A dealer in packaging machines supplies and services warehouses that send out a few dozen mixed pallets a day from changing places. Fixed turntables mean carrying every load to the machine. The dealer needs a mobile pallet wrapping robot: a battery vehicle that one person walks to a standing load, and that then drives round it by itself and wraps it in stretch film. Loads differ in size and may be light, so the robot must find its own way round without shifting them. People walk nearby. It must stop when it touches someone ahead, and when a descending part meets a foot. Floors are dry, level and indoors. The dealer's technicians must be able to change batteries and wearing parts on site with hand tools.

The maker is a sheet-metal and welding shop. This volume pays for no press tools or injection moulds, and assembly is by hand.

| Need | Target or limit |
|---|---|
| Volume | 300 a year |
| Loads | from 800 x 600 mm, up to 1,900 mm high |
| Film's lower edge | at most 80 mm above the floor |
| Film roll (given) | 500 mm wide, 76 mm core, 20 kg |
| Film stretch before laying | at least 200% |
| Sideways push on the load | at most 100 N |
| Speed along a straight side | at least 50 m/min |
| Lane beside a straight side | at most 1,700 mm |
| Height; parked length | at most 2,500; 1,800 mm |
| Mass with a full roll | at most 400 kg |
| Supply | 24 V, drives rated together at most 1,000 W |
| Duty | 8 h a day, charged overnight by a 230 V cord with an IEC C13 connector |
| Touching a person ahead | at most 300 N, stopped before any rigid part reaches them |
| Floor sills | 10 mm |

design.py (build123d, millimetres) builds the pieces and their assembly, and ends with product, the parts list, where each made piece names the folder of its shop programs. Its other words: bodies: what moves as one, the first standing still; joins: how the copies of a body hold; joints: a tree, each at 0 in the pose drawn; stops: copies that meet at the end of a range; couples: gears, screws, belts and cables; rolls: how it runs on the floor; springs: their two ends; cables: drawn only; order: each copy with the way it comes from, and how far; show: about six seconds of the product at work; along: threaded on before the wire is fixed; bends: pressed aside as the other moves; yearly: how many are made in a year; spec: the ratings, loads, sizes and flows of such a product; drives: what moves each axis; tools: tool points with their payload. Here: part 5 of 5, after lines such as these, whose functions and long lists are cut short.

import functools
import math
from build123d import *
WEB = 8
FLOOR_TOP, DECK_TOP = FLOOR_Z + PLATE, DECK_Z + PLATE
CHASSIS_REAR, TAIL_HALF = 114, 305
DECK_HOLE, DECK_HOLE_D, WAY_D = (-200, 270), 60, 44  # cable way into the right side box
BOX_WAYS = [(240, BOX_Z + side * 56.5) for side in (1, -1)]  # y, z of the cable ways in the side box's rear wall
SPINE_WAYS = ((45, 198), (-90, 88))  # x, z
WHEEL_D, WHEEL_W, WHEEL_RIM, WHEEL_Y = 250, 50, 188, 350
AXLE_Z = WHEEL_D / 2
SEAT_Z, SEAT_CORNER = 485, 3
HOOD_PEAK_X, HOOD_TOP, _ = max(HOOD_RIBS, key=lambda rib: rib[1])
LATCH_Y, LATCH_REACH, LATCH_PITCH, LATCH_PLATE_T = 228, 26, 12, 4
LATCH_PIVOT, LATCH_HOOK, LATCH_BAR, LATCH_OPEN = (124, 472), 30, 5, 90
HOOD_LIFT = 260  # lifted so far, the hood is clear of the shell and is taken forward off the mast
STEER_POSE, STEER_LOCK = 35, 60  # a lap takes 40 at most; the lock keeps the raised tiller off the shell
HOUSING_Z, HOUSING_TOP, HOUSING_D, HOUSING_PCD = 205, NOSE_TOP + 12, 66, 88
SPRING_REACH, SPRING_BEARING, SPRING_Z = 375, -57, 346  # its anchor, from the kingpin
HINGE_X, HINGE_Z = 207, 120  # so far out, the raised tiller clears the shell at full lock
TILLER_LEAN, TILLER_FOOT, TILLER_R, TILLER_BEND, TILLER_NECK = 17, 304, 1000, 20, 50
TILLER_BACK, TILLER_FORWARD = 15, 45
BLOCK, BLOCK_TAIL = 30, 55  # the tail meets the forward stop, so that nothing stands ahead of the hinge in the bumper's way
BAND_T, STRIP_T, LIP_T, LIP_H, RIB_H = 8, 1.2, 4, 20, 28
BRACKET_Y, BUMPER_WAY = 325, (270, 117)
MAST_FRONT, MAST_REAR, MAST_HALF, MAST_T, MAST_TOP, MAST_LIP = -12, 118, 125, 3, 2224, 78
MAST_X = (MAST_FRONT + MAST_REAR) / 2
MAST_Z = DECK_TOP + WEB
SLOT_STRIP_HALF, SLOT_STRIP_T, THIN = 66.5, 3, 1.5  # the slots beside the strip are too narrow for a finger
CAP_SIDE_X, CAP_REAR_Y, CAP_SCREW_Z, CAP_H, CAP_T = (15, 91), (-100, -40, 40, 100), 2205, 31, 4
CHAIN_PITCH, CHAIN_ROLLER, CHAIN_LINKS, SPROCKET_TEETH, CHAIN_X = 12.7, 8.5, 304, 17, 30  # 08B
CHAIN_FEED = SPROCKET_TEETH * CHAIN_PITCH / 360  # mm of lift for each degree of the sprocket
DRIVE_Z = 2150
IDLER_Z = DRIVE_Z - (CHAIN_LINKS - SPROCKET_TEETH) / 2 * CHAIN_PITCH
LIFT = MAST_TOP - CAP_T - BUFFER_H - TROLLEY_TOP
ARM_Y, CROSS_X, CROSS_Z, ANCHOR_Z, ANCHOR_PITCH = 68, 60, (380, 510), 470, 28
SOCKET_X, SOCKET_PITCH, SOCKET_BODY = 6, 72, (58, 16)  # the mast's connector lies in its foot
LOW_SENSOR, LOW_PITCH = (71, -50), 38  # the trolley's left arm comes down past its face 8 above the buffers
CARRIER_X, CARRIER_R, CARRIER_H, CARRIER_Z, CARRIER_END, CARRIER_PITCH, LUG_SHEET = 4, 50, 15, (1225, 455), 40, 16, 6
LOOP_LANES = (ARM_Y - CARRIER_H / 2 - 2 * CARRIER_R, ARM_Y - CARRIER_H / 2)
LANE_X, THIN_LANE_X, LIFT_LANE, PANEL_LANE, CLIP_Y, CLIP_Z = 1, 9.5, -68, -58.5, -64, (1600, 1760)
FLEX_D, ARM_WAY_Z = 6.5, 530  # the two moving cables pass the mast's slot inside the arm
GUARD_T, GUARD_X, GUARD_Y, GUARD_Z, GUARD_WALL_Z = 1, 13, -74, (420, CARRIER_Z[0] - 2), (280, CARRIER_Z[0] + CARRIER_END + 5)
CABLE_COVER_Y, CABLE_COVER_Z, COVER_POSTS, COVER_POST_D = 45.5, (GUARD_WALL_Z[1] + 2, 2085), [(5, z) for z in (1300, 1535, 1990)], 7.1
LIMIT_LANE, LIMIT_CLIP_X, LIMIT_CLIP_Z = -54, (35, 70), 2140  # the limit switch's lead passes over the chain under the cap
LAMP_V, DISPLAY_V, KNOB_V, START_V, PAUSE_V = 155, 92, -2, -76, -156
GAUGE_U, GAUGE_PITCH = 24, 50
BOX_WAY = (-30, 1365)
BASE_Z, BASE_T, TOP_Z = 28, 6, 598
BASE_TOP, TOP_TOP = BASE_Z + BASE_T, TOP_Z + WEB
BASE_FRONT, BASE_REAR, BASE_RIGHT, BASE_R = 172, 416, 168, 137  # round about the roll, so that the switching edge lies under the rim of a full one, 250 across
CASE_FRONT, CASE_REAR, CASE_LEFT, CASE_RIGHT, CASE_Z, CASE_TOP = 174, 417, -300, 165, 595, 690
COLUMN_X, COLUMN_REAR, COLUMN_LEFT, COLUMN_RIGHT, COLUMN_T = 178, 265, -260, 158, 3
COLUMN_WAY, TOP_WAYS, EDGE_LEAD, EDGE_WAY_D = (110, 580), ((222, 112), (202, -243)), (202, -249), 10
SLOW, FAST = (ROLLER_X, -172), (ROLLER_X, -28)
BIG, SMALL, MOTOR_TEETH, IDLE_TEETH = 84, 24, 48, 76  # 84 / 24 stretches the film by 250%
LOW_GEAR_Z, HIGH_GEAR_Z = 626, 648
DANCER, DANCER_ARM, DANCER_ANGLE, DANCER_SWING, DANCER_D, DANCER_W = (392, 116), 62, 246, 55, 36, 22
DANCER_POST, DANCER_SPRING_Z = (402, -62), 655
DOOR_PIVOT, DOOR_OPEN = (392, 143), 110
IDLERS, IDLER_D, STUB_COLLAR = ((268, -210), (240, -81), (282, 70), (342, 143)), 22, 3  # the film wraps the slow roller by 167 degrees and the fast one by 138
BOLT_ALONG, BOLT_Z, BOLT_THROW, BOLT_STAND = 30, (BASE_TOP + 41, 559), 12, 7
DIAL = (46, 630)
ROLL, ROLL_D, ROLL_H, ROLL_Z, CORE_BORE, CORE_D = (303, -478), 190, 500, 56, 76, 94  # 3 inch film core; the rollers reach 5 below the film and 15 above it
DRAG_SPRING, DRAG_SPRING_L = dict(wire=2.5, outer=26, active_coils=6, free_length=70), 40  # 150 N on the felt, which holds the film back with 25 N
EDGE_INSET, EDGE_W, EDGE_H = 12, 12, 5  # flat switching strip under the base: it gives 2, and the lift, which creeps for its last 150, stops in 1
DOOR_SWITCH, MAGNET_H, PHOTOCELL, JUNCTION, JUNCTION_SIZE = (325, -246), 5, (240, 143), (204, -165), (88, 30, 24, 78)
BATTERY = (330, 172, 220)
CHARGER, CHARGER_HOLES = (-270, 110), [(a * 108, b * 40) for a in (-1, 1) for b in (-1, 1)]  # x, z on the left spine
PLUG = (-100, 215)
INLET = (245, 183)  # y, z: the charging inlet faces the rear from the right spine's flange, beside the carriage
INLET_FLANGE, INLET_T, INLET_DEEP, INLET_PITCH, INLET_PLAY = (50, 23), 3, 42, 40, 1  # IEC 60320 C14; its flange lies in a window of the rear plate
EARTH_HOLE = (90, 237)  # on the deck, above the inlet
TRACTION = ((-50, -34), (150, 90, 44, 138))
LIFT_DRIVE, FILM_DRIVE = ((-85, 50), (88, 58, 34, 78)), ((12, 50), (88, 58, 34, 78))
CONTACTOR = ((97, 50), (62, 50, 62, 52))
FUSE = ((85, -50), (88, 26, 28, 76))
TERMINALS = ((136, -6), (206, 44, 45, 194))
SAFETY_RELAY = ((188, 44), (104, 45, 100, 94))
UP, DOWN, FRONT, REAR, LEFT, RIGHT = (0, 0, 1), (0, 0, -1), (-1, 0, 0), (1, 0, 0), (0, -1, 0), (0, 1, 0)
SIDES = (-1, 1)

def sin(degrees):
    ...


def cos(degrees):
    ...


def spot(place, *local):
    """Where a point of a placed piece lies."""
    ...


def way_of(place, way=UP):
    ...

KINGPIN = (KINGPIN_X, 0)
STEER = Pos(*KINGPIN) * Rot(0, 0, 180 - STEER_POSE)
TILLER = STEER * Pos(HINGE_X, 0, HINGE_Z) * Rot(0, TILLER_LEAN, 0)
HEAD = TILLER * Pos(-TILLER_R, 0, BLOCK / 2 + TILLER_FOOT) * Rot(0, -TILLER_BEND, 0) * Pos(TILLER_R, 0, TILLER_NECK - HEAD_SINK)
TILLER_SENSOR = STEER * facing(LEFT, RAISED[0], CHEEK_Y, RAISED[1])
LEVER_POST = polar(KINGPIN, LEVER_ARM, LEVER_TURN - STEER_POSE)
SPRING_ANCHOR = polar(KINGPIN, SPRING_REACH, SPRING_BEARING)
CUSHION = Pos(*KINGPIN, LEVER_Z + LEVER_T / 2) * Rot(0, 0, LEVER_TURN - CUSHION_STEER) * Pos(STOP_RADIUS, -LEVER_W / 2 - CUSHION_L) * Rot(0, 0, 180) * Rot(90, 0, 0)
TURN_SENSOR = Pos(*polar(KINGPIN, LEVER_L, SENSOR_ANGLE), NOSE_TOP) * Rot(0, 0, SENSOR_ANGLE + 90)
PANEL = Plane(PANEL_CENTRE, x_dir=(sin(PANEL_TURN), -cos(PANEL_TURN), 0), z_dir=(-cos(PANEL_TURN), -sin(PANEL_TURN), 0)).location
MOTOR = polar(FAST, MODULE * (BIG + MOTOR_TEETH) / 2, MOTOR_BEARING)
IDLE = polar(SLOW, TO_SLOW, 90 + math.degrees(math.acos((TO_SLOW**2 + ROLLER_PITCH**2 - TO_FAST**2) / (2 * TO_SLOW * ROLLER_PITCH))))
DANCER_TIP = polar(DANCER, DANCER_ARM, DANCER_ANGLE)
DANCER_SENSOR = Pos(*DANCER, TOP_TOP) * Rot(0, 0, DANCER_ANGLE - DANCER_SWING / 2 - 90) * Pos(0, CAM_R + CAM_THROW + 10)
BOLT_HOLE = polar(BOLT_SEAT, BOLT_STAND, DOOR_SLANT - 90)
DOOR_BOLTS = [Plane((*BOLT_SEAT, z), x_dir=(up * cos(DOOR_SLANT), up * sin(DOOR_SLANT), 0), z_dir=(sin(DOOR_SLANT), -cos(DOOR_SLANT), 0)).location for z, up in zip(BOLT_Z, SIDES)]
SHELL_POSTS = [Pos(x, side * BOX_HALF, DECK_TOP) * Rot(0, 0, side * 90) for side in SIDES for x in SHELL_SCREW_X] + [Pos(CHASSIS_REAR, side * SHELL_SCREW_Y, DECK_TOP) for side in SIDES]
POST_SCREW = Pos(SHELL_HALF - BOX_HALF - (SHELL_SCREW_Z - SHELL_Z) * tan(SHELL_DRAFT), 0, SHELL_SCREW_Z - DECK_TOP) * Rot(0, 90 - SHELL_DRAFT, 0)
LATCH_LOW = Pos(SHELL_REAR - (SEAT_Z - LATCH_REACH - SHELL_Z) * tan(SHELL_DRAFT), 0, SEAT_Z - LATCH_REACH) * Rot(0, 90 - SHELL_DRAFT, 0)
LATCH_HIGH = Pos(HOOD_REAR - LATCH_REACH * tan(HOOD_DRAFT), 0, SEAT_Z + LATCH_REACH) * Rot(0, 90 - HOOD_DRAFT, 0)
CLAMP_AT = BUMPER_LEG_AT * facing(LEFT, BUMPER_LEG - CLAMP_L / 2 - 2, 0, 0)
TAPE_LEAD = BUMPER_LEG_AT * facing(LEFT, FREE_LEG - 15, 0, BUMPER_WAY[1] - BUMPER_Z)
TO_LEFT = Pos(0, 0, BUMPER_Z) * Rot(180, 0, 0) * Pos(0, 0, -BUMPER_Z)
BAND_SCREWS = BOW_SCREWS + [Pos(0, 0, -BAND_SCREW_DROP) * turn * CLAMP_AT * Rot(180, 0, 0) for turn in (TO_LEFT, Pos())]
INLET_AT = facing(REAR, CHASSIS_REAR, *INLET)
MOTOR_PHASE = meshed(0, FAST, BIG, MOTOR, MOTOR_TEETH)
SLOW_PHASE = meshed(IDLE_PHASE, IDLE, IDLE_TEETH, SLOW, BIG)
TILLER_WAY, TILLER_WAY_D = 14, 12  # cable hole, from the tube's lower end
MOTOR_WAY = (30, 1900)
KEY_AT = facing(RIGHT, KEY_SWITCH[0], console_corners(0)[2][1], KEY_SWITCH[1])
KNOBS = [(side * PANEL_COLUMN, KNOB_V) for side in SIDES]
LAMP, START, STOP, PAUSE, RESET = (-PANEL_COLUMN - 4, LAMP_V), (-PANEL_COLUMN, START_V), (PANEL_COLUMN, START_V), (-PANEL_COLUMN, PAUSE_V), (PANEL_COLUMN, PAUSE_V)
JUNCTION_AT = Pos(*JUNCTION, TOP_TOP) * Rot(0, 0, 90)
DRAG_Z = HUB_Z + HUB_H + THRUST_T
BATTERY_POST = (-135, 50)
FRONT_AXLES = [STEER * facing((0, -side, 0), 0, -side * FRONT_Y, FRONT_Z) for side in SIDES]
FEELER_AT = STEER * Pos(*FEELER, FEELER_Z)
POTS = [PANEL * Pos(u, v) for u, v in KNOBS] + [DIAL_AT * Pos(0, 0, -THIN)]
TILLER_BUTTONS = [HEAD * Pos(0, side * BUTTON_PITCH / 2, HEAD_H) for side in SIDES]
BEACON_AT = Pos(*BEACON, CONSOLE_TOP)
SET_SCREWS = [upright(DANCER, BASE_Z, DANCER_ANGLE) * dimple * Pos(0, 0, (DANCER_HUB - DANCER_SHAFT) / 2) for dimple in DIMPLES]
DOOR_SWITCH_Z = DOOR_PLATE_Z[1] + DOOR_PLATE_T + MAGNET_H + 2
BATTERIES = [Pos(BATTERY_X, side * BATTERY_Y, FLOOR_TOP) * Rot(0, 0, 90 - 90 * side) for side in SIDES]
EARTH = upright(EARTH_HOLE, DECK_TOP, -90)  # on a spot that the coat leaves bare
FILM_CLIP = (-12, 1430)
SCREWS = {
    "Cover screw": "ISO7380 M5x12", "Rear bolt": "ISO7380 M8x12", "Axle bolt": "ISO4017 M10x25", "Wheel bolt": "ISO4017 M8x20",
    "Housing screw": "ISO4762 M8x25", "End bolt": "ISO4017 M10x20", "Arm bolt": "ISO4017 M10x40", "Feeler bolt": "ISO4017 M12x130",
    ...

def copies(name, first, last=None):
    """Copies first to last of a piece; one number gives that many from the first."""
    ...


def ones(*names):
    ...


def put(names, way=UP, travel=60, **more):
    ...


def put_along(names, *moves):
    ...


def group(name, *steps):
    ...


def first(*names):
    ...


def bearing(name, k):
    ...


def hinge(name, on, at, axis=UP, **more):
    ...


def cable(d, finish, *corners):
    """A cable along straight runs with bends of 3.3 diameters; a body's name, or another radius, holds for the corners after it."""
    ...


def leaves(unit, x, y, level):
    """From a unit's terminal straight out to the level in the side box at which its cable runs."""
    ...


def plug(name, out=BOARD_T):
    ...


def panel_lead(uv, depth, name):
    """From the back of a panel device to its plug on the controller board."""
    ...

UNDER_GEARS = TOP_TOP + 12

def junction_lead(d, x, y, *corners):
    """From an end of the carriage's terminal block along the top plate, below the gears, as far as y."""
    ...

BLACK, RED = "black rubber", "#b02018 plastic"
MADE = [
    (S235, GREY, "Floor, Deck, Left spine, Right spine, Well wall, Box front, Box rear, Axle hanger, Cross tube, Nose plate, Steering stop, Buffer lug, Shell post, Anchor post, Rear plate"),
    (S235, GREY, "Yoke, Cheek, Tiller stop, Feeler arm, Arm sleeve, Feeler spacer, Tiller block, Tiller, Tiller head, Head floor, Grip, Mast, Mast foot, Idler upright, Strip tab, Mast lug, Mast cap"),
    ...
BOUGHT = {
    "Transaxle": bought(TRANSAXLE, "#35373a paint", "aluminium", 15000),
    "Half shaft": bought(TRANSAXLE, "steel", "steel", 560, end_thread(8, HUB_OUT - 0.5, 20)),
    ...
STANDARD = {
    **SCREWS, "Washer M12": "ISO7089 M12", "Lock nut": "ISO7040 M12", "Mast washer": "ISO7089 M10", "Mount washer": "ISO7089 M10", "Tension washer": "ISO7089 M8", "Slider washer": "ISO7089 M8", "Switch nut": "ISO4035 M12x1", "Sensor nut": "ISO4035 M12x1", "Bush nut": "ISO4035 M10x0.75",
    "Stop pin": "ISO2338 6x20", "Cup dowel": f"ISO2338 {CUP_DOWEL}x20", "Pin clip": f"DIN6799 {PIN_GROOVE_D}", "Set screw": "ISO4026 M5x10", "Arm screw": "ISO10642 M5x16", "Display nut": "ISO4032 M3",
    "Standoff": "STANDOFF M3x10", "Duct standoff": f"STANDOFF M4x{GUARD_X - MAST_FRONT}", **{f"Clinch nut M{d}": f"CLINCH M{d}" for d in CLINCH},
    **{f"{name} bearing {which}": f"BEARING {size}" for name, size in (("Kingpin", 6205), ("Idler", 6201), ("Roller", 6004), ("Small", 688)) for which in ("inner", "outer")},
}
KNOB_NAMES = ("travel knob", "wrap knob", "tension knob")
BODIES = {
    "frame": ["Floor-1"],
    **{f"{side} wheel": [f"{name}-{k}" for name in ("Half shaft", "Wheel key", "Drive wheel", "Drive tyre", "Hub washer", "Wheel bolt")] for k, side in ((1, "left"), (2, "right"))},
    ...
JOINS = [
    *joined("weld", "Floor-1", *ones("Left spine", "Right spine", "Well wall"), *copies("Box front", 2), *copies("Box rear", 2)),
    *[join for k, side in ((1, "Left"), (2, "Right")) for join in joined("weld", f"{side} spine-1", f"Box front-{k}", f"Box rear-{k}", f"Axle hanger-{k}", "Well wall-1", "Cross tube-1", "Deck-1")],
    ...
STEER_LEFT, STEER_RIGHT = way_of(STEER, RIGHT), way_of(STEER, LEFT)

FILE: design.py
JOINTS = [
    hinge("left wheel", "frame", (0, -WHEEL_Y, AXLE_Z), LEFT),
    hinge("right wheel", "frame", (0, WHEEL_Y, AXLE_Z), LEFT),
    hinge("steering", "frame", (*KINGPIN, HOUSING_Z), range=[STEER_POSE - STEER_LOCK, STEER_POSE + STEER_LOCK], holds_by="load"),  # the spring presses the feeler on the load
    hinge("left front wheel", "steering", FRONT_AXLES[0].position, STEER_LEFT),
    hinge("right front wheel", "steering", FRONT_AXLES[1].position, STEER_LEFT),
    hinge("feeler", "steering", FEELER_AT.position),
    hinge("tiller", "steering", TILLER.position, STEER_LEFT, range=[-TILLER_BACK, TILLER_FORWARD], holds_by=["Friction washer-1", "Tiller block-1"]),
    *[hinge(name, "frame", (LATCH_PIVOT[0], side * LATCH_Y, LATCH_PIVOT[1]), RIGHT, range=[0, LATCH_OPEN], holds_by=[f"Latch lever-{k}", f"Hood latch-{k}"])
      for k, side, name in ((1, -1, "left latch"), (2, 1, "right latch"))],
    {"name": "hood", "type": "slide", "on": "frame", "moves": "hood", "at": [HOOD_PEAK_X, 0, SEAT_Z], "axis": list(UP), "range": [0, HOOD_LIFT], "lifts_off": True, "comes_out": True, "after": {"left latch": LATCH_OPEN, "right latch": LATCH_OPEN}},
    {"name": "lift", "type": "slide", "on": "frame", "moves": "carriage", "at": [MAST_X, 0, ANCHOR_Z], "axis": list(UP), "range": [0, LIFT]},
    hinge("drive sprocket", "frame", (CHAIN_X, 0, DRIVE_Z), REAR),
    hinge("idler sprocket", "frame", (CHAIN_X, 0, IDLER_Z), REAR),
    hinge("film motor", "carriage", (*MOTOR, LOW_GEAR_Z)),
    hinge("fast roller", "carriage", (*FAST, TOP_Z)),
    hinge("idler gear", "carriage", (*IDLE, HIGH_GEAR_Z)),
    hinge("slow roller", "carriage", (*SLOW, TOP_Z)),
    hinge("dancer", "carriage", (*DANCER, TOP_Z), range=[-DANCER_SWING, 0]),
    hinge("dancer roller", "dancer", (*DANCER_TIP, TOP_Z / 2)),
    hinge("door", "carriage", (*DOOR_PIVOT, TOP_Z / 2), range=[0, DOOR_OPEN], after={"lower bolt": BOLT_THROW, "upper bolt": BOLT_THROW}, holds_by=["Bolt pin-2", "Top plate-1"]),
    *[hinge(f"idler {k}", "door", (*centre, TOP_Z / 2)) for k, centre in enumerate(IDLERS, 1)],
    *[{"name": name, "type": "slide", "on": "door", "moves": name, "at": [*BOLT_HOLE, z], "axis": list(way), "range": [0, BOLT_THROW], "holds_by": [f"Bolt pin-{k}", f"Bolt case-{k}"]}
      for k, name, z, way in ((1, "lower bolt", BOLT_Z[0], UP), (2, "upper bolt", BOLT_Z[1], DOWN))],
    hinge("film roll", "carriage", (*ROLL, ROLL_Z)),
    *[hinge(name, on, place.position, way_of(place), range=[-135, 135], holds_by=[f"Knob shaft-{k}", f"Potentiometer-{k}"])
      for k, (name, on, place) in enumerate(zip(KNOB_NAMES, ("frame", "frame", "carriage"), POTS), 1)],
]

OUT = way_of(PANEL)
IN = way_of(PANEL, DOWN)
DOOR_OUT = way_of(DOOR_BOLTS[0])
SIDE_WAYS = ((1, LEFT), (2, RIGHT))


def stub_group(k, way):
    """A stub, pressed into its bearing while the anvil backs the inner ring."""
    return group(f"stub {k}", first(*bearing("Small bearing", k)), put(f"Idler stub-{k}", way, 15))


def idler_group(name, roller, k):
    """A roller with a bearing and a stub at each end; k is the lower one's number. A sleeve over the stub's collar presses each bearing in by its outer ring."""
    return group(name, first(roller), *[step for n, way in ((k, DOWN), (k + 1, UP)) for step in (stub_group(n, way), put(f"@stub {n}", way, 15))])


def roller_group(k):
    return group(f"roller {k}", first(f"Roller shaft-{k}"), put(f"Roller end-{2 * k - 1}", DOWN, 40), put(f"Roller tube-{k}", UP, 620), put(f"Roller end-{2 * k}", UP, 100),
                 {"put": [f"Roller sleeve-{k}"], "in_place": "poured"}, put(bearing("Roller bearing", k), DOWN, 20), put(f"Bearing cup-{k}", DOWN, 25))


def shaft_end(k, way=UP):
    return put(f"Gear washer-{k}", way, 12), put(f"Shaft screw-{k}", way, 20)


def keyed(name, turn):
    return put(name, (cos(turn), sin(turn), 0), 10)


ORDER = [
    # the welded chassis
    first("Floor-1"),
    put(ones("Left spine", "Right spine")), put("Well wall-1", UP, 200), put(copies("Box front", 2) + copies("Box rear", 2), UP, 200),
    *[put(f"Axle hanger-{k}", way, 120) for k, way in SIDE_WAYS],
    put("Cross tube-1"), put("Deck-1"), put(["Nose plate-1", "Anchor post-1", *copies("Shell post", 6)]), put(["Steering stop-1", "Buffer lug-1"]), put("Steering buffer-1", way_of(CUSHION), 14),
    put("Deck grommet-1", UP, 20), put(copies("Box grommet", 4), REAR, 20), put(copies("Wall grommet", 2), RIGHT, 20), put(copies("Wall grommet", 3, 4), LEFT, 20), put(copies("Plate grommet", 3, 4), FRONT, 20),
    # traction
    put(["Transaxle-1", *copies("Half shaft", 2)], DOWN, 250), put(copies("Axle bolt", 4), DOWN, 40), put(copies("Wheel key", 2), REAR, 15),
    *[step for k, way in SIDE_WAYS for step in (put([f"Drive wheel-{k}", f"Drive tyre-{k}"], way, 80), put(f"Hub washer-{k}", way, 15), put(f"Wheel bolt-{k}", way, 30))],
    # steering
    group("housing", first("Steering housing-1"), put(bearing("Kingpin bearing", 1), DOWN, 25), put("Bearing spacer-1", UP, 70), put(bearing("Kingpin bearing", 2), UP, 25)),
    put("@housing", UP, 90), put(copies("Housing screw", 4), UP, 35), put("Turn sensor-1"), put(copies("Sensor screw", 2), UP, 30),
    group("steering", first("Kingpin-1"), put("Front axle-1", STEER_LEFT, 180), put("Yoke-1", UP, 150), put(copies("Cheek", 2), way_of(STEER, REAR), 130), put(copies("Tiller stop", 2), STEER_LEFT, 90),
          *[step for k, way in ((1, STEER_LEFT), (2, STEER_RIGHT)) for step in (put([f"Front wheel bearing-{k}", f"Front wheel-{k}", f"Front tyre-{k}"], way, 70), put(f"Axle washer-{k}", way, 12), put(f"End bolt-{k}", way, 30))],
          group("arm", first("Feeler arm-1"), put(copies("Arm sleeve", 2)), put("Feeler spacer-1", DOWN, 40)), put("@arm"), put(copies("Arm bolt", 2)),
          put(ones("Feeler bearing", "Feeler wheel", "Feeler tyre"), DOWN, 70), put("Feeler bolt-1", DOWN, 140), put("Washer M12-1", UP, 30), put("Lock nut-1", UP, 30)),
    put("@steering", DOWN, 320), put("Lever spacer-1", UP, 30),
    group("lever", first("Steering lever-1"), put("Lever post-1")), put("@lever", UP, 30), put("Axle washer-3", UP, 12), put("End bolt-3", UP, 30), put("Steering spring-1"),
    group("tiller", first("Tiller-1"), put("Tiller block-1", way_of(TILLER, DOWN), 30), put("Head floor-1", way_of(HEAD), 30), put("Tiller head-1", way_of(HEAD), 30), put("Grip-1", way_of(HEAD, REAR), 80),
          put("Tiller grommet-1", way_of(TILLER, FRONT), 15),
          group("head cap", first("Head cap-1"), put("Clinch nut M4-1", STEER_LEFT, 10), put("Clinch nut M4-2", STEER_RIGHT, 10), put(copies("Green button", 2, 3), way_of(HEAD), 50), put(copies("Locking ring", 6, 7), way_of(HEAD, DOWN), 45)),
          put("@head cap", way_of(HEAD), 50), put("Head screw-1", STEER_RIGHT, 15), put("Head screw-2", STEER_LEFT, 15)),
    put("@tiller", way_of(TILLER), 110), put(copies("Friction washer", 2), DOWN, 50), put("Tiller bolt-1", STEER_LEFT, 100), put("Washer M12-2", STEER_RIGHT, 35), put("Lock nut-2", STEER_RIGHT, 35),
    put("Tiller sensor-1", STEER_LEFT, 20), put("Sensor nut-1", STEER_LEFT, 50),
    # bumper
    group("bumper", first("Bumper strip-1"), put("Bumper switch-1", UP, 130), put("Bumper rib-1", DOWN, 40), put(copies("Bumper clamp", 2) + copies("Bumper bracket", 2), UP, 130),
          put(copies("Bracket screw", 4), way_of(TO_LEFT * CLAMP_AT), 20), put(copies("Bracket screw", 5, 8), way_of(CLAMP_AT), 20), put("Bumper band-1", UP, 130),
          *[step for k, place in enumerate(BAND_SCREWS, 1) for step in (put(f"Band screw-{k}", way_of(place), 25), put(f"Band nut-{k}", way_of(place, DOWN), 12))], put("Bumper lip-1", DOWN, 40)),
    put("@bumper", FRONT, 160), put(copies("Bracket bolt", 4), FRONT, 20),
    # electrics in the chassis
    group("electrical plate", first("Electrical plate-1"), put(ones("Traction controller", "Contactor", "Main fuse", "Terminal block", "Safety relay") + copies("Motor drive", 2), RIGHT, 30), put(copies("Unit screw", 14), RIGHT, 110)),

    put("@electrical plate", RIGHT, 220), put(copies("Tray screw", 4), RIGHT, 20),
    put("Charger-1", LEFT, 180), put(copies("Charger screw", 4), LEFT, 15), put("Battery plug-1"), put(copies("Plug screw", 2), UP, 35),
    put("Mains inlet-1", REAR, 60), put(copies("Inlet screw", 2), REAR, 20), put("Lock washer-1", UP, 10), put("Earth lug-1", UP, 10), put("Earth screw-1", UP, 20),
    # mast
    group("mast", first("Mast foot-1"), put(ones("Idler upright", "Strip tab")), put("Mast-1", UP, 170), put_along("Cable guard-1", (5, 0, 0), (0, 0, 20), (135, 0, 0)), put("Mast lug-1", REAR, 140),
          put(copies("Duct standoff", 3), FRONT, 30), put("Grommet-1", FRONT, 20), put(copies("Cable clip", 4), REAR, 140),
          put("Carrier end-1", RIGHT, 20), put(copies("Carrier screw", 2), RIGHT, 25), put(copies("Buffer", 2), UP, 15), put_along(ones("Socket", "Low sensor"), (0, 0, 120), (200, 0, 0)), put(copies("Socket screw", 2) + copies("Foot screw", 2), UP, 60),
          put("Cable cover-1", REAR, 140), put(copies("Duct screw", 3), REAR, 20),
          group("idler", first("Idler sprocket-1"), put(bearing("Idler bearing", 1), FRONT, 20), put("Idler stud-1", FRONT, 30), put("Idler spacer-1", REAR, 20)),
          put_along("@idler", (-9, 0, 0), (0, 0, 140), (150, 0, 0)), put("Tension block-1", REAR, 70), put("Tension washer-1", REAR, 12), put("Tension bolt-1", REAR, 50), put(copies("Draw bolt", 2), UP, 100),
          group("trolley", first("Trolley web-1"), *[put(f"Trolley arm-{k}", way, 30) for k, way in SIDE_WAYS], put("Mount plate-1", REAR, 30), put("Trolley lug-1", FRONT, 30),
                *[step for k, way in SIDE_WAYS for step in (*[put(copies(name, 2 * k - 1, 2 * k), way, 30) for name in ("Slider shim", "Slider")], *[put(copies(name, 4 * k - 3, 4 * k), way, 50) for name in ("Slider washer", "Slider screw")])],
                put("Chain anchor-1", FRONT, 30), put(copies("Anchor screw", 2), REAR, 30), put("Carrier end-2", LEFT, 20), put(copies("Carrier screw", 3, 4), LEFT, 25)),
          put("@trolley", UP, 2000),
          put(["Lift gearmotor-1", "Lift shaft-1"], FRONT, 70), put(copies("Gearbox screw", 4), REAR, 20), put("Sprocket key-1", RIGHT, 12), put("Drive sprocket-1", REAR, 40), *shaft_end(5, REAR),
          {"put": ["Lift chain-1"], "in_place": "threaded"}, put_along("Chain comb-1", (0, -12, 0), (0, 0, 140), (250, 0, 0)), put(copies("Comb screw", 3), REAR, 50),
          group("cap", first("Mast cap-1"), put(copies("Weld nut", 2), RIGHT, 10), put(copies("Weld nut", 3, 4), LEFT, 10), put(copies("Clinch nut M6", 4), FRONT, 6),
                put(copies("Buffer", 3, 4) + copies("Cable clip", 5, 6), DOWN, 15)), put("@cap"),
          *[put(copies("Cap side screw", 2 * k - 1, 2 * k), way, 20) for k, way in SIDE_WAYS], put(copies("Cap rear screw", 2), REAR, 20),
          put_along("Slot strip-1", (14, 0, 0), (0, 0, 2000)), put(copies("Strip screw", 4), REAR, 15), put("Service plug-1", REAR, 15)),
    put("@mast", UP, 100), put(copies("Mast washer", 4), UP, 15), put(copies("Mast bolt", 4), UP, 30),
    put_along("Plug-1", (0, 0, -12), (250, 0, 0)), put("Rear plate-1", REAR, 30), put(copies("Rear bolt", 4), REAR, 25),
    put(["Limit switch-1", "Limit lever-1"], LEFT, 80), put(copies("Limit screw", 2), LEFT, 25),
    group("cowl", first("Cowl band-1"), *[put(f"Cowl side-{k}", way, 20) for k, way in SIDE_WAYS]),
    put("@cowl", FRONT, 150), *[put(copies("Cowl screw", 2 * k - 1, 2 * k), way, 15) for k, way in SIDE_WAYS],
    # control box
    *[group(end, first(f"Console {end}-1"), put(copies("Clinch nut M4", k, k + 1), IN, 8)) for end, k in (("bottom", 3), ("top", 5))],
    group("console", first("Console-1"), put("@top", UP, 40), put("@bottom", DOWN, 40), put(copies("Standoff", 4), REAR, 20),
          put_along("Controller board-1", (-15, 0, 0), [v * 160 for v in OUT]), put(copies("Board screw", 4), FRONT, 12), put("Beacon-1", UP, 30), put("Locking ring-8", DOWN, 20),
          put("Key switch-1", RIGHT, 50), put("Locking ring-9", LEFT, 45)),
    put("@console", FRONT, 40), put(copies("Console screw", 4), FRONT, 12), put("Console grommet-1", FRONT, 15),
    group("panel", first("Panel-1"), put(copies("Clinch nut M3", 2), IN, 8), put("Stop plate-1", OUT, 10), put(ones("Green button", "Pause button", "Reset button", "Pilot lamp", "Stop button", "Display", "Battery gauge"), OUT, 55),
          put(copies("Locking ring", 5), IN, 50), put(copies("Display nut", 4), IN, 30), put(copies("Gauge screw", 2), OUT, 15), *[put([f"Potentiometer-{k}", f"Knob shaft-{k}"], IN, 30) for k in (1, 2)], put(copies("Bush nut", 2), OUT, 30), put(copies("Knob", 2), OUT, 30)),
    put("@panel", OUT, 70), put(copies("Panel screw", 4), OUT, 15),
    # batteries and covers
    put(copies("Battery", 2), UP, 260), put("Battery strap-1", UP, 40), put(copies("Strap bolt", 2), UP, 25),
    *[step for k, way in SIDE_WAYS for step in (put(f"Side cover-{k}", way, 30), put(copies("Cover screw", 4 * k - 3, 4 * k), way, 20))],
    group("shell", first("Shell-1"), put(copies("Latch plate", 2), FRONT, 20)), put_along("@shell", (0, 0, 680), (-400, 0, 0)),
    *[put(f"Shell screw-{k}", way_of(post * POST_SCREW), 20) for k, post in enumerate(SHELL_POSTS, 1)],
    group("hood", first("Hood-1"), put(copies("Latch plate", 3, 4), FRONT, 20), put(copies("Latch keeper", 2), REAR, 30), put(copies("Latch screw", 5, 8), way_of(LATCH_HIGH), 25)),
    put_along("@hood", (0, 0, 470), (-400, 0, 0)),
    *[put_along([f"Hood latch-{k}", f"Latch lever-{k}"], (0, 0, 2), (30, 0, 0)) for k in (1, 2)], put(copies("Latch screw", 4), way_of(LATCH_LOW), 25),
    # film carriage
    group("carriage", first("Carriage base-1"), put("Column-1"), put("Top plate-1"),
          put(copies("Dancer bush", 2) + copies("Stop pin", 2) + copies("Cup dowel", 4), UP, 25),
          put("Socket-2", REAR, 40), put(copies("Socket screw", 3, 4), REAR, 25), put(copies("Cable holder", 2), RIGHT, 20), put(copies("Column screw", 2), LEFT, 15),
          put_along(["Film gearmotor-1", "Film motor shaft-1"], (0, 0, -60), (250, 0, 0)), put(copies("Motor screw", 4), UP, 25),
          put("Gear stud-1", UP, 20), put("Stud washer-1", DOWN, 15), put("Stud screw-1", DOWN, 30),
          put(ones("Dancer sensor", "Photocell", "Carriage terminals", "Door switch"), UP, 30), put(copies("Sensor screw", 3, 6) + copies("Junction screw", 2) + ["Switch nut-1"], UP, 45),
          put(copies("Plate grommet", 2), UP, 20), put("Base grommet-1", UP, 12), put("Dancer anchor-1", UP, 30), put("Post screw-1", DOWN, 25),
          *[step for k in (1, 2) for step in (roller_group(k), put(f"@roller {k}", REAR, 170), put(bearing("Roller bearing", k + 2), UP, 70), put(f"Bearing cup-{k + 2}", UP, 70))],
          put(copies("Cup screw", 6), DOWN, 25), put(copies("Cup screw", 7, 12), UP, 25), put(copies("Slot cover", 2)), put(copies("Case screw", 5, 8)),
          put(ones("Long spacer", "Short spacer")), keyed("Long key-1", 0), keyed("Short key-1", SLOW_PHASE), keyed("Short key-2", MOTOR_PHASE),
          put("Big gear-2"), put("Motor gear-1"), put("Change pinion-1"), put("Big gear-1"),
          group("idler gear", first("Idler gear-1"), put(bearing("Idler bearing", 2), DOWN, 20)), put("@idler gear", UP, 30), *[step for k in (1, 2, 3, 4) for step in shaft_end(k)],
          put("Drag disc-1", UP, 20), put("Drag felt-1", UP, 20), put("Spindle-1", UP, 20), put("Spindle screw-1", DOWN, 30), put("Roll hub-1", UP, 450),
          *[put(name, UP, 340) for name in ones("Thrust washer", "Drag spring", "Drag collar")], put("Roll cone-1"), *shaft_end(6)),
    put("@carriage", REAR, 60), put_along(copies("Mount washer", 4), (50, 0, 0), (0, 6, 0), (220, 0, 0)), put(copies("Mount bolt", 4), REAR, 25),
    put_along("Plug-2", (-10, 0, 0), (0, 0, 200)),
    idler_group("dancer roller", "Dancer roller-1", 9),
    group("dancer", first("@dancer roller"), put("Dancer arm-1", DOWN, 15), put("Dancer arm-2", UP, 15), put("Arm screw-1", DOWN, 25), put("Arm screw-2", UP, 25)), put("@dancer", REAR, 160),
    group("door", first("Door-1"), put(copies("Clinch nut M3", 3, 10), way_of(DOOR_BOLTS[0], DOWN), 8), put("Door plate-1", DOWN, 20), put("Door plate-2", UP, 20), put("Door magnet-1", UP, 15),
          *[step for k in range(1, 5) for step in (idler_group(f"idler {k}", f"Idler-{k}", 2 * k - 1), put(f"@idler {k}", FRONT, 120), put(f"Stub screw-{2 * k - 1}", DOWN, 20), put(f"Stub screw-{2 * k}", UP, 20))]),
    put("@door", REAR, 200, turn={"at": [*DOOR_PIVOT, 0], "axis": list(UP), "angle": 90}),
    put("Dancer shaft-1", UP, 610), put(copies("Set screw", 2), way_of(SET_SCREWS[0]), 12),
    group("dancer lever", first("Dancer lever-1"), put("Dancer post-1", UP, 15), put("Arm screw-3", DOWN, 25)), put("@dancer lever", UP, 30), put("Set screw-3", way_of(SET_SCREWS[2]), 12), put("Dancer spring-1", UP, 25),
    put_along(copies("Door spacer", 2), (-22, 0, 0), (0, 60, 0)), put("Door pin-1", DOWN, 30), put("Door pin-2", UP, 30), put(copies("Pin clip", 2), FRONT, 14), put("Safety edge-1", DOWN, 15),
    put_along(["Bolt case-1", "Bolt pin-1"], (0, 0, BOLT_THROW), [v * 40 for v in DOOR_OUT]), put_along(["Bolt case-2", "Bolt pin-2"], (0, 0, -BOLT_THROW), [v * 40 for v in DOOR_OUT]),
    put(copies("Bolt screw", 8), DOOR_OUT, 15),
    group("gear case", first("Gear case-1"), put(["Potentiometer-3", "Knob shaft-3"], FRONT, 30), put("Dial-1", REAR, 30), put("Bush nut-3", REAR, 30), put("Knob-3", REAR, 30)),
    put("@gear case", UP, 110), put(copies("Case screw", 2), FRONT, 15), put(copies("Case screw", 3, 4), REAR, 15),
    put(ones("Film core", "Film roll"), UP, 450),
]

# Supply rails
#   24 V from two 12 V 103 Ah batteries in series: plug, 60 A fuse, then the contactor (drives) and the terminal block (control, fused 3 A); leads 10 mm2.
#   The key switch on the control box breaks the control rail ahead of everything that it feeds, so that the parked robot draws nothing and can't be started.
#   230 V 1.5 A from the inlet at the right rear, which takes the cord with the hood latched, by a sheathed lead of three cores through both spines to the charger.
#   The chassis has an earth wire and screw of its own, above the inlet.
#   The charger's 24 V 10 A (29 V at most) go to a 15 A fused way of the terminal block, and lock out the traction controller.
#   5 V 0.1 A from the controller board's 72 V regulator, for its processor, the display and the knobs.
# Loads
#   Transaxle motor, 24 A and 70 A peak, and its brake, 0.6 A: traction controller, by two 6 mm2 leads and a brake cable. It ramps up at 0.5 m/s2; the front wheels would lift at 1.8.
#   Lift motor, 14 A, and its brake, 0.5 A: first motor drive, by the lift cable (2 x 2.5 + 2 x 0.5 mm2) through the mast's connector.
#   Film motor, 14 A: second motor drive, by a flexing cable (2 x 1.5 mm2) through the mast's connector, the energy chain and the carriage's connector.
#   Tension knob, dancer sensor, door switch and safety edge: carriage terminals, and a flexing cable (12 x 0.14 mm2, 10 in use) through the energy chain to the board.
#   Lift encoder, lower and upper limit: straight to the board. Turn sensor and tiller buttons (24 V): terminal block, panel cable (24 x 0.25 mm2, 22 in use), the board's divided inputs.
#   Tiller sensor: terminal block, safety relay. The relay's status lines CHAIN, FOOT and RAISED: panel cable, the board's divided inputs.
#   The board gives each of the three drives a filtered set-point of 0 to 5 V, which is 0 while its processor is off or in reset.
#   Lamp, beacon, gauge, display, knobs and buttons: plugs on the board; the stop button's and the key's plugs fit nowhere else.
# Safety
#   Stop button, door switch and tiller sensor (two channels each), bumper strip and safety edge (8k2 each) go to the safety relay.
#   Stop button, door or bumper cuts the contactor's coil, and both brakes on their DC side, so that they bite within 35 ms; the board's transistor lies in the coil's other lead, and wants a reset.
#   The traction's set-point is 52 m/min at most, at any height, and 45 while the turn sensor sees a corner.
#   With the tiller off its rear stop the relay holds the traction controller at a creep, and only while a tiller button is held; RAISED is low, and the board starts no cycle and ends one that runs.
#   While the tiller's reverse button is held, the relay mutes the bumper and holds the traction controller in reverse at a creep, so that the robot can back off.
#   The lift comes down its last 150 at 15 mm/s. The safety edge stops the traction and blocks the lift drive's descent until the reset. FOOT tells the board, which ends the cycle, takes DOWN off and raises the carriage by 100.
POSTS = [[spot(place, side * BATTERY_POST[0], BATTERY_POST[1], BATTERY[2] + 10) for side in SIDES] for place in BATTERIES]
PLUG_Z, OVER = DECK_TOP + 8, 320
HOLE_X, HOLE_Y = DECK_HOLE


def above(point, z):
    return point[0], point[1], z


def down_to_box(dx, dy, level, unit, x, y):
    """From above the deck through its right hole to a unit's terminal."""
    start, out = leaves(unit, x, y, HOLE_Y + dy)
    return (HOLE_X + dx, HOLE_Y + dy, level), (HOLE_X + dx, HOLE_Y + dy, out[2]), out, start


def to_mast(unit, x, y, level, dy, dz, z):
    """From a unit's terminal through the side box's rear wall and the spine to the plug below the mast's foot."""
    (way_y, way_z), (spine_x, _) = BOX_WAYS[0], SPINE_WAYS[0]
    start, out = leaves(unit, x, y, level)
    along = [(-235, level, way_z + dz)] if out[0] < -280 else []
    return start, out, *along, (-170, way_y + dy, way_z + dz), (spine_x + dy, way_y + dy, way_z + dz), (spine_x + dy, 150, way_z + dz), (SOCKET_X, 90, z), (SOCKET_X, 32, z)


def up_the_duct(y, lane):
    """From the mast's socket into the duct."""
    return (SOCKET_X, y, MAST_Z + 17), (SOCKET_X, y, MAST_Z + 45), (*lane, GUARD_Z[0] - 50)


def hanging(x, d):
    """The loop of the energy chain."""
    return "carriage", CARRIER_R - 0.5, *[(x, y, CARRIER_Z[1] - 20 - CARRIER_R) for y in LOOP_LANES], 3.3 * d


def to_carriage(side, y):
    """Through the energy chain, along the inside of the trolley's arm and up into the carriage's plug."""
    x, z, inside = CARRIER_X + side * 3.4, ARM_WAY_Z - side * 3.5, ARM_Y + WEB / 2
    return ((x, LOOP_LANES[0], CARRIER_Z[0] + CARRIER_END + 35), (x, LOOP_LANES[0], CARRIER_Z[0]), *hanging(x, FLEX_D), (x, LOOP_LANES[1], z),
            (60, LOOP_LANES[1], z), (92, inside, z), (126, inside, z), (150, y, z), (150, y, COLUMN_WAY[1] - 11))


def into_console(y, z, name):
    """From the mast through the control box's back to a plug on the board."""
    return (-58, y, z), plug(name, 36), plug(name)


def tube_line(angle):
    return spot(TILLER, TILLER_R * (cos(angle) - 1), 0, BLOCK / 2 + TILLER_FOOT + TILLER_R * sin(angle))


CABLES = [
    cable(7, RED, POSTS[0][1], above(POSTS[0][1], OVER), above(POSTS[1][0], OVER), POSTS[1][0]),
    cable(7, RED, POSTS[1][1], above(POSTS[1][1], OVER), (PLUG[0] - 8, 110, OVER), (PLUG[0] - 8, 110, PLUG_Z), (PLUG[0] - 8, PLUG[1] - 40, PLUG_Z)),
    cable(7, BLACK, POSTS[0][0], above(POSTS[0][0], OVER), (PLUG[0] + 8, 60, OVER), (PLUG[0] + 8, 60, PLUG_Z), (PLUG[0] + 8, PLUG[1] - 40, PLUG_Z)),
    cable(7, RED, (PLUG[0] - 8, PLUG[1] + 40, PLUG_Z), (PLUG[0] - 8, 295, PLUG_Z), (-130, 300, 300), *down_to_box(0, 18, 300, FUSE, -22, 0)),
    cable(7, BLACK, (PLUG[0] + 8, PLUG[1] + 40, PLUG_Z), (PLUG[0] + 8, 310, PLUG_Z), (-120, 320, 312), *down_to_box(14, 8, 312, TRACTION, 10, 10)),
    cable(7, RED, *leaves(FUSE, 22, 0, 310), *leaves(CONTACTOR, 10, 0, 310)[::-1]),
    cable(7, RED, *leaves(CONTACTOR, -10, -10, 322), *leaves(TRACTION, 45, 25, 322)[::-1]),
    cable(5, RED, *leaves(CONTACTOR, -10, 12, 278), *leaves(FILM_DRIVE, 20, 12, 278)[::-1]),
    cable(5, RED, *leaves(FILM_DRIVE, -10, 18, 250), *leaves(LIFT_DRIVE, 22, 18, 250)[::-1]),
    cable(5, BLACK, *leaves(TERMINALS, -84, 6, 262), *leaves(TRACTION, 55, 35, 262)[::-1]),
    cable(4, BLACK, *leaves(TERMINALS, -76, 12, 268), *leaves(FILM_DRIVE, 22, -18, 268)[::-1]),
    cable(4, BLACK, *leaves(TERMINALS, -68, 12, 284), *leaves(LIFT_DRIVE, 24, -20, 284)[::-1]),
    cable(6, BLACK, *leaves(TERMINALS, 60, 12, 322), *leaves(SAFETY_RELAY, -12, 10, 322)[::-1]),
    cable(3, BLACK, *leaves(SAFETY_RELAY, -32, -10, 312), *leaves(CONTACTOR, 0, -18, 312)[::-1]),
    cable(4, BLACK, *leaves(SAFETY_RELAY, -24, 0, 334), *leaves(TRACTION, 20, 0, 334)[::-1]),
    cable(4, BLACK, *leaves(SAFETY_RELAY, -32, 12, 340), *leaves(LIFT_DRIVE, 14, 22, 340)[::-1]),
    cable(4, RED, *leaves(TERMINALS, -50, -12, 258), *leaves(FUSE, 4, 4, 258)[::-1]),
    *[cable(d, finish, *leaves(TRACTION, 30, 7 * k - 19, 275), *[(x, y, 88 + 7 * k) for x, y in ((-215, 275), (-170, 240), (-90, 240), (-90, 90 + 10 * k))], (-90, 90 + 10 * k, AXLE_Z - 11))
      for k, d, finish in ((-1, 5, RED), (0, 5, BLACK), (1, 4, BLACK))],
    cable(10, BLACK, *to_mast(TERMINALS, 0, 0, 345, 0, -6, 211)),
    cable(9, BLACK, *to_mast(LIFT_DRIVE, 24, 5, 305, 9, 5, 221)),
    cable(FLEX_D, BLACK, *to_mast(FILM_DRIVE, 0, -8, 300, -9, 7, 229.5)),
    cable(9, BLACK, *up_the_duct(-20, (LANE_X, LIFT_LANE)), (LANE_X, LIFT_LANE, CLIP_Z[0] - 70), (LANE_X, CLIP_Y, CLIP_Z[0] - 20), *[(LANE_X, y, MOTOR_WAY[1] - 70) for y in (CLIP_Y, MOTOR_WAY[0] + 2)],
          *[(x, MOTOR_WAY[0] + 2, MOTOR_WAY[1] + 3) for x in (LANE_X + 8, -58)], (-58, MOTOR_WAY[0] + 2, 1975), (-58, -6, 1975)),
    cable(10, BLACK, *up_the_duct(-6, (LANE_X, PANEL_LANE)), (LANE_X, PANEL_LANE, 1280), 30, (7, -41, 1325), (7, -41, BOX_WAY[1] + 4), *into_console(-41, BOX_WAY[1] + 4, "harness")),
    cable(FLEX_D, BLACK, *up_the_duct(8, (THIN_LANE_X, LIFT_LANE)), (THIN_LANE_X, LIFT_LANE, FILM_CLIP[1] + 45), (LANE_X, FILM_CLIP[0], FILM_CLIP[1] + 45), (LANE_X, FILM_CLIP[0], FILM_CLIP[1] - 30),
          (THIN_LANE_X, FILM_CLIP[0], BOX_WAY[1] - 20), *to_carriage(1, 110)),
    cable(FLEX_D, BLACK, *into_console(-22, BOX_WAY[1] - 6, "mast")[::-1], (8, -22, BOX_WAY[1] - 6), *to_carriage(-1, 96)),
    # the energy chain, its links drawn as one round band
    cable(CARRIER_H, "black plastic", (CARRIER_X, LOOP_LANES[0], CARRIER_Z[0]), (CARRIER_X, LOOP_LANES[0], CARRIER_Z[0] - 20), *hanging(CARRIER_X, CARRIER_H), (CARRIER_X, LOOP_LANES[1], CARRIER_Z[1])),
    cable(4, BLACK, (LOW_SENSOR[0] - 13, LOW_SENSOR[1], MAST_Z + 14), (THIN_LANE_X, PANEL_LANE, MAST_Z + 14), (THIN_LANE_X, PANEL_LANE, BOX_WAY[1] - 4), (THIN_LANE_X, -36, BOX_WAY[1] + 14), *into_console(-36, BOX_WAY[1] + 14, "mast")),
    cable(4, BLACK, (-58, -30, 1886), (-58, MOTOR_WAY[0] - 4, MOTOR_WAY[1] - 4), (THIN_LANE_X, MOTOR_WAY[0] - 4, MOTOR_WAY[1] - 4), (THIN_LANE_X, -22, 1800), (THIN_LANE_X, -22, BOX_WAY[1] + 10), *into_console(-22, BOX_WAY[1] + 10, "mast")),
    cable(3, BLACK, (128, -MAST_HALF, 2138), (128, -72, 2138), (97, -72, 2138), (97, LIMIT_LANE, 2160), *[(x, LIMIT_LANE, MAST_TOP - CAP_T - 10) for x in (97, LANE_X)], (LANE_X, LIMIT_LANE, LIMIT_CLIP_Z - 20),
          (-6, LIMIT_LANE, CABLE_COVER_Z[1]), (-6, LIMIT_LANE, 1440), (4, -29, 1405), (4, -29, BOX_WAY[1] + 15), *into_console(-29, BOX_WAY[1] + 15, "limit")),
    cable(4, BLACK, spot(TAPE_LEAD, 0, 0, -STRIP_T), spot(TAPE_LEAD, 0, 0, 40), (-620, *BUMPER_WAY), (-525, *BUMPER_WAY), (-525, 325, BUMPER_WAY[1]), *leaves(SAFETY_RELAY, 28, -10, 325)[::-1]),
    cable(4, BLACK, spot(TURN_SENSOR, 18, 0, 8), spot(TURN_SENSOR, 50, 0, 8), (-520, 140, 275), (-440, 255, 275), *down_to_box(0, -14, 275, TERMINALS, -30, -12)),
    cable(5, BLACK, "tiller", spot(TILLER_BUTTONS[0], 0, 0, -38), spot(TILLER_BUTTONS[0], 0, 0, -58), spot(HEAD, 0, 0, 10), *[tube_line(TILLER_BEND * k / 4) for k in range(4, -1, -1)], spot(TILLER, 7, 0, 55), spot(TILLER, 7, 0, BLOCK / 2 + TILLER_WAY),
          "steering", spot(STEER, HINGE_X - 30, 0, 159.5), spot(STEER, HINGE_X - 30, 0, 215), spot(STEER, HINGE_X - 52, 70, 222), "frame", (-726, -20, 228), (-726, -20, 285), (-690, 110, 285), (-440, 266, 285), *down_to_box(-18, 0, 285, TERMINALS, -20, -4)),
    cable(4, BLACK, "steering", *[spot(TILLER_SENSOR, 0, 0, z) for z in (-50, -70)], spot(STEER, HINGE_X - 52, 84, 222), "frame", (-726, -30, 228), (-726, -30, 293), (-690, 110, 293), (-440, 246, 293),
          *down_to_box(-12, -12, 293, TERMINALS, -40, 18)),
    cable(3, BLACK, "tiller", spot(TILLER_BUTTONS[1], 0, 0, -38), spot(TILLER_BUTTONS[1], 0, 0, -52), spot(TILLER_BUTTONS[0], 5, 0, -52), spot(TILLER_BUTTONS[0], 5, 0, -38)),
    cable(7, BLACK, spot(INLET_AT, 3, 0, -INLET_DEEP), *[(SPINE_WAYS[0][0], y, INLET[1]) for y in (INLET[0] + 3, -BOX_WAYS[0][0])],
          *[(CHARGER[0] + x, -BOX_WAYS[0][0], z) for x, z in ((-127, INLET[1]), (-127, CHARGER[1]), (-98, CHARGER[1]))]),
    cable(7, BLACK, *[(x, y, BOX_WAYS[1][1]) for x, y in ((CHARGER[0] + 98, -240), (-80, -240), (-80, 250), (-175, 250), (-215, 294))], *leaves(TERMINALS, -60, -12, 294)[::-1]),
    cable(3, "#58a028 plastic", (CHASSIS_REAR - INLET_DEEP, EARTH_HOLE[1], INLET[1]), above(spot(EARTH, 0, -30, 0), INLET[1]), spot(EARTH, 0, -30, 3.5), spot(EARTH, 0, -16, 3.5)),
    panel_lead(LAMP, 38, "lamp"), panel_lead((GAUGE_U, LAMP_V), 32, "gauge"), panel_lead((0, DISPLAY_V), 22, "display"),
    panel_lead(KNOBS[0], 16, "left knob"), panel_lead(KNOBS[1], 16, "right knob"),
    panel_lead(START, 38, "start"), panel_lead(PAUSE, 38, "pause"), panel_lead(STOP, 41, "stop"), panel_lead(RESET, 38, "reset"),
    cable(3, BLACK, spot(BEACON_AT, 0, 0, -16), plug("beacon", 30), plug("beacon")),
    cable(4, BLACK, spot(KEY_AT, 0, 0, -38), spot(KEY_AT, 0, 0, -56), plug("key", 28), plug("key")),
    cable(FLEX_D, BLACK, "carriage", *[(x, y, z) for x, y, z in ((COLUMN_X + 20, 92, COLUMN_WAY[1]), (MOTOR[0], 92, COLUMN_WAY[1]), (MOTOR[0], 92, 410), (MOTOR[0], MOTOR[1] + 39, 410))]),
    cable(FLEX_D, BLACK, "carriage", (COLUMN_X + 20, TOP_WAYS[0][1], COLUMN_WAY[1]), (*TOP_WAYS[0], COLUMN_WAY[1]), (*TOP_WAYS[0], 678), (JUNCTION[0], JUNCTION[1] + 28, 678), spot(JUNCTION_AT, 28, 0, JUNCTION_SIZE[2])),
    junction_lead(3, *EDGE_LEAD, (*EDGE_LEAD, BASE_Z - 9), (EDGE_LEAD[0] + 6, EDGE_LEAD[1] - 30, BASE_Z - EDGE_H / 2), (BASE_FRONT + EDGE_INSET + EDGE_W, EDGE_LEAD[1] - 40, BASE_Z - EDGE_H / 2)),
    junction_lead(3, 198, PHOTOCELL[1], (PHOTOCELL[0] - 18, PHOTOCELL[1], UNDER_GEARS)),
    junction_lead(3, 206, 62, (206, 62, TOP_TOP + 40), spot(DANCER_SENSOR, 0, 0, 40), spot(DANCER_SENSOR, 0, 0, 20)),
    junction_lead(3, 195, -275, (385, -275, UNDER_GEARS), (385, 10, UNDER_GEARS), (385, *DIAL), (CASE_REAR - THIN - 14, *DIAL)),
    junction_lead(3, 212, DOOR_SWITCH[1] + 20, (212, DOOR_SWITCH[1], 660), (*DOOR_SWITCH, 660), (*DOOR_SWITCH, DOOR_SWITCH_Z + 50)),
]

product = {
    "name": "Mobile pallet wrapping robot",
    "yearly": 300,
    "pieces": {
        **{name: {"folder": name.lower().replace(" ", "_"), "material": material, "finish": finish} for material, finish, names in MADE for name in names.split(", ")},
        **BOUGHT,
        **{name: {"bought": size, "finish": "zinc steel"} if name in SCREWS else {"bought": size} for name, size in STANDARD.items()},
        "Band screw": {"bought": "ISO10642 M5x20", "finish": "blackened steel"},
        "Band nut": {"bought": "ISO7040 M5", "finish": "black paint"},
    },
    "bodies": BODIES,
    "joins": JOINS,
    "joints": JOINTS,

    "stops": [
        {"joint": "steering", "at": STEER_POSE - STEER_LOCK, "between": ["Steering lever-1", "Steering buffer-1"]},
        {"joint": "steering", "at": STEER_POSE + STEER_LOCK, "between": ["Steering lever-1", "Steering stop-1"]},
        {"joint": "tiller", "at": -TILLER_BACK, "between": ["Tiller-1", "Tiller stop-1"]},
        {"joint": "tiller", "at": TILLER_FORWARD, "between": ["Tiller block-1", "Tiller stop-2"]},
        *[{"joint": name, "at": LATCH_OPEN, "between": [f"Latch lever-{k}", f"Hood latch-{k}"]} for k, name in ((1, "left latch"), (2, "right latch"))],
        {"joint": "hood", "at": 0, "between": ["Hood-1", "Shell-1"]},
        {"joint": "lift", "at": 0, "between": ["Slider-1", "Buffer-1"]},
        {"joint": "lift", "at": LIFT, "between": ["Slider-2", "Buffer-3"]},
        {"joint": "dancer", "at": 0, "between": ["Dancer lever-1", "Stop pin-1"]},
        {"joint": "dancer", "at": -DANCER_SWING, "between": ["Dancer lever-1", "Stop pin-2"]},
        {"joint": "door", "at": DOOR_OPEN, "between": ["Door plate-1", "Dancer shaft-1"]},
    ],
    "couples": [
        {"follows": "drive sprocket", "drive": "lift", "ratio": round(1 / CHAIN_FEED, 4), "between": ["Drive sprocket-1", "Chain comb-1"], "belt": "Lift chain-1"},
        {"follows": "idler sprocket", "drive": "drive sprocket", "between": ["Drive sprocket-1", "Idler sprocket-1"], "belt": "Lift chain-1"},
        {"follows": "film motor", "drive": "fast roller", "ratio": -BIG / MOTOR_TEETH, "between": ["Motor gear-1", "Big gear-2"]},
        {"follows": "idler gear", "drive": "fast roller", "ratio": -SMALL / IDLE_TEETH, "between": ["Idler gear-1", "Change pinion-1"]},
        {"follows": "slow roller", "drive": "idler gear", "ratio": -IDLE_TEETH / BIG, "between": ["Big gear-1", "Idler gear-1"]},
    ],
    "drives": [
        {"joint": "left wheel", "by": ["Transaxle-1", "Half shaft-1"], "rated": 29, "peak": 76, "speed": 400, "brake": True, "with": "right wheel"},
        {"joint": "right wheel", "by": ["Transaxle-1", "Half shaft-2"], "rated": 29, "peak": 76, "speed": 400, "brake": True, "with": "left wheel"},
        {"joint": "lift", "by": ["Lift gearmotor-1", "Lift shaft-1"], "rated": 1650, "peak": 2400, "speed": 78, "brake": True},
        {"joint": "fast roller", "by": ["Film gearmotor-1", "Film motor shaft-1"], "rated": 6, "peak": 12, "speed": 2050},
    ],
    "tools": [{"on": "Roll hub-1", "at": [*ROLL, ROLL_Z + ROLL_H / 2], "payload_kg": 20}],
    "rolls": {"along": list(FRONT), "wheels": [["left wheel", "Drive tyre-1"], ["right wheel", "Drive tyre-2"]]},
    "bends": [["Limit lever-1", "Trolley arm-1"], ["Steering buffer-1", "Steering lever-1"], ["Steering buffer-1", "Lever post-1"]],
    "springs": [
        {"copy": "Steering spring-1", "from": ["steering", [*LEVER_POST, SPRING_Z]], "to": ["frame", [*SPRING_ANCHOR, SPRING_Z]]},
        {"copy": "Dancer spring-1", "from": ["dancer", [*DANCER_TIP, DANCER_SPRING_Z]], "to": ["carriage", [*DANCER_POST, DANCER_SPRING_Z]]},
        {"copy": "Drag spring-1", "from": ["film roll", [*ROLL, DRAG_Z]], "to": ["carriage", [*ROLL, DRAG_Z + DRAG_SPRING_L]]},
    ],
    "cables": CABLES,
    "order": ORDER,
    "show": [
        {"move": {"steering": STEER_POSE, "tiller": -TILLER_BACK}, "seconds": 1},
        {"move": {"roll": 500, "lift": LIFT, "fast roller": 1440, "dancer": -30, "film roll": 300, "feeler": 143, "left front wheel": 360, "right front wheel": 360}, "seconds": 2.5},
        {"move": {"roll": 1000, "lift": 0, "fast roller": 2880, "dancer": 0, "film roll": 600, "feeler": 286, "left front wheel": 720, "right front wheel": 720}, "seconds": 2.5},
        {"move": {"steering": 0, "tiller": 0}, "seconds": 0.8},
    ],
    "spec": {"grams": 332000, "size": [None, None, MAST_TOP], "volts": 24, "watts": 1000, "run_hours": 8},
}
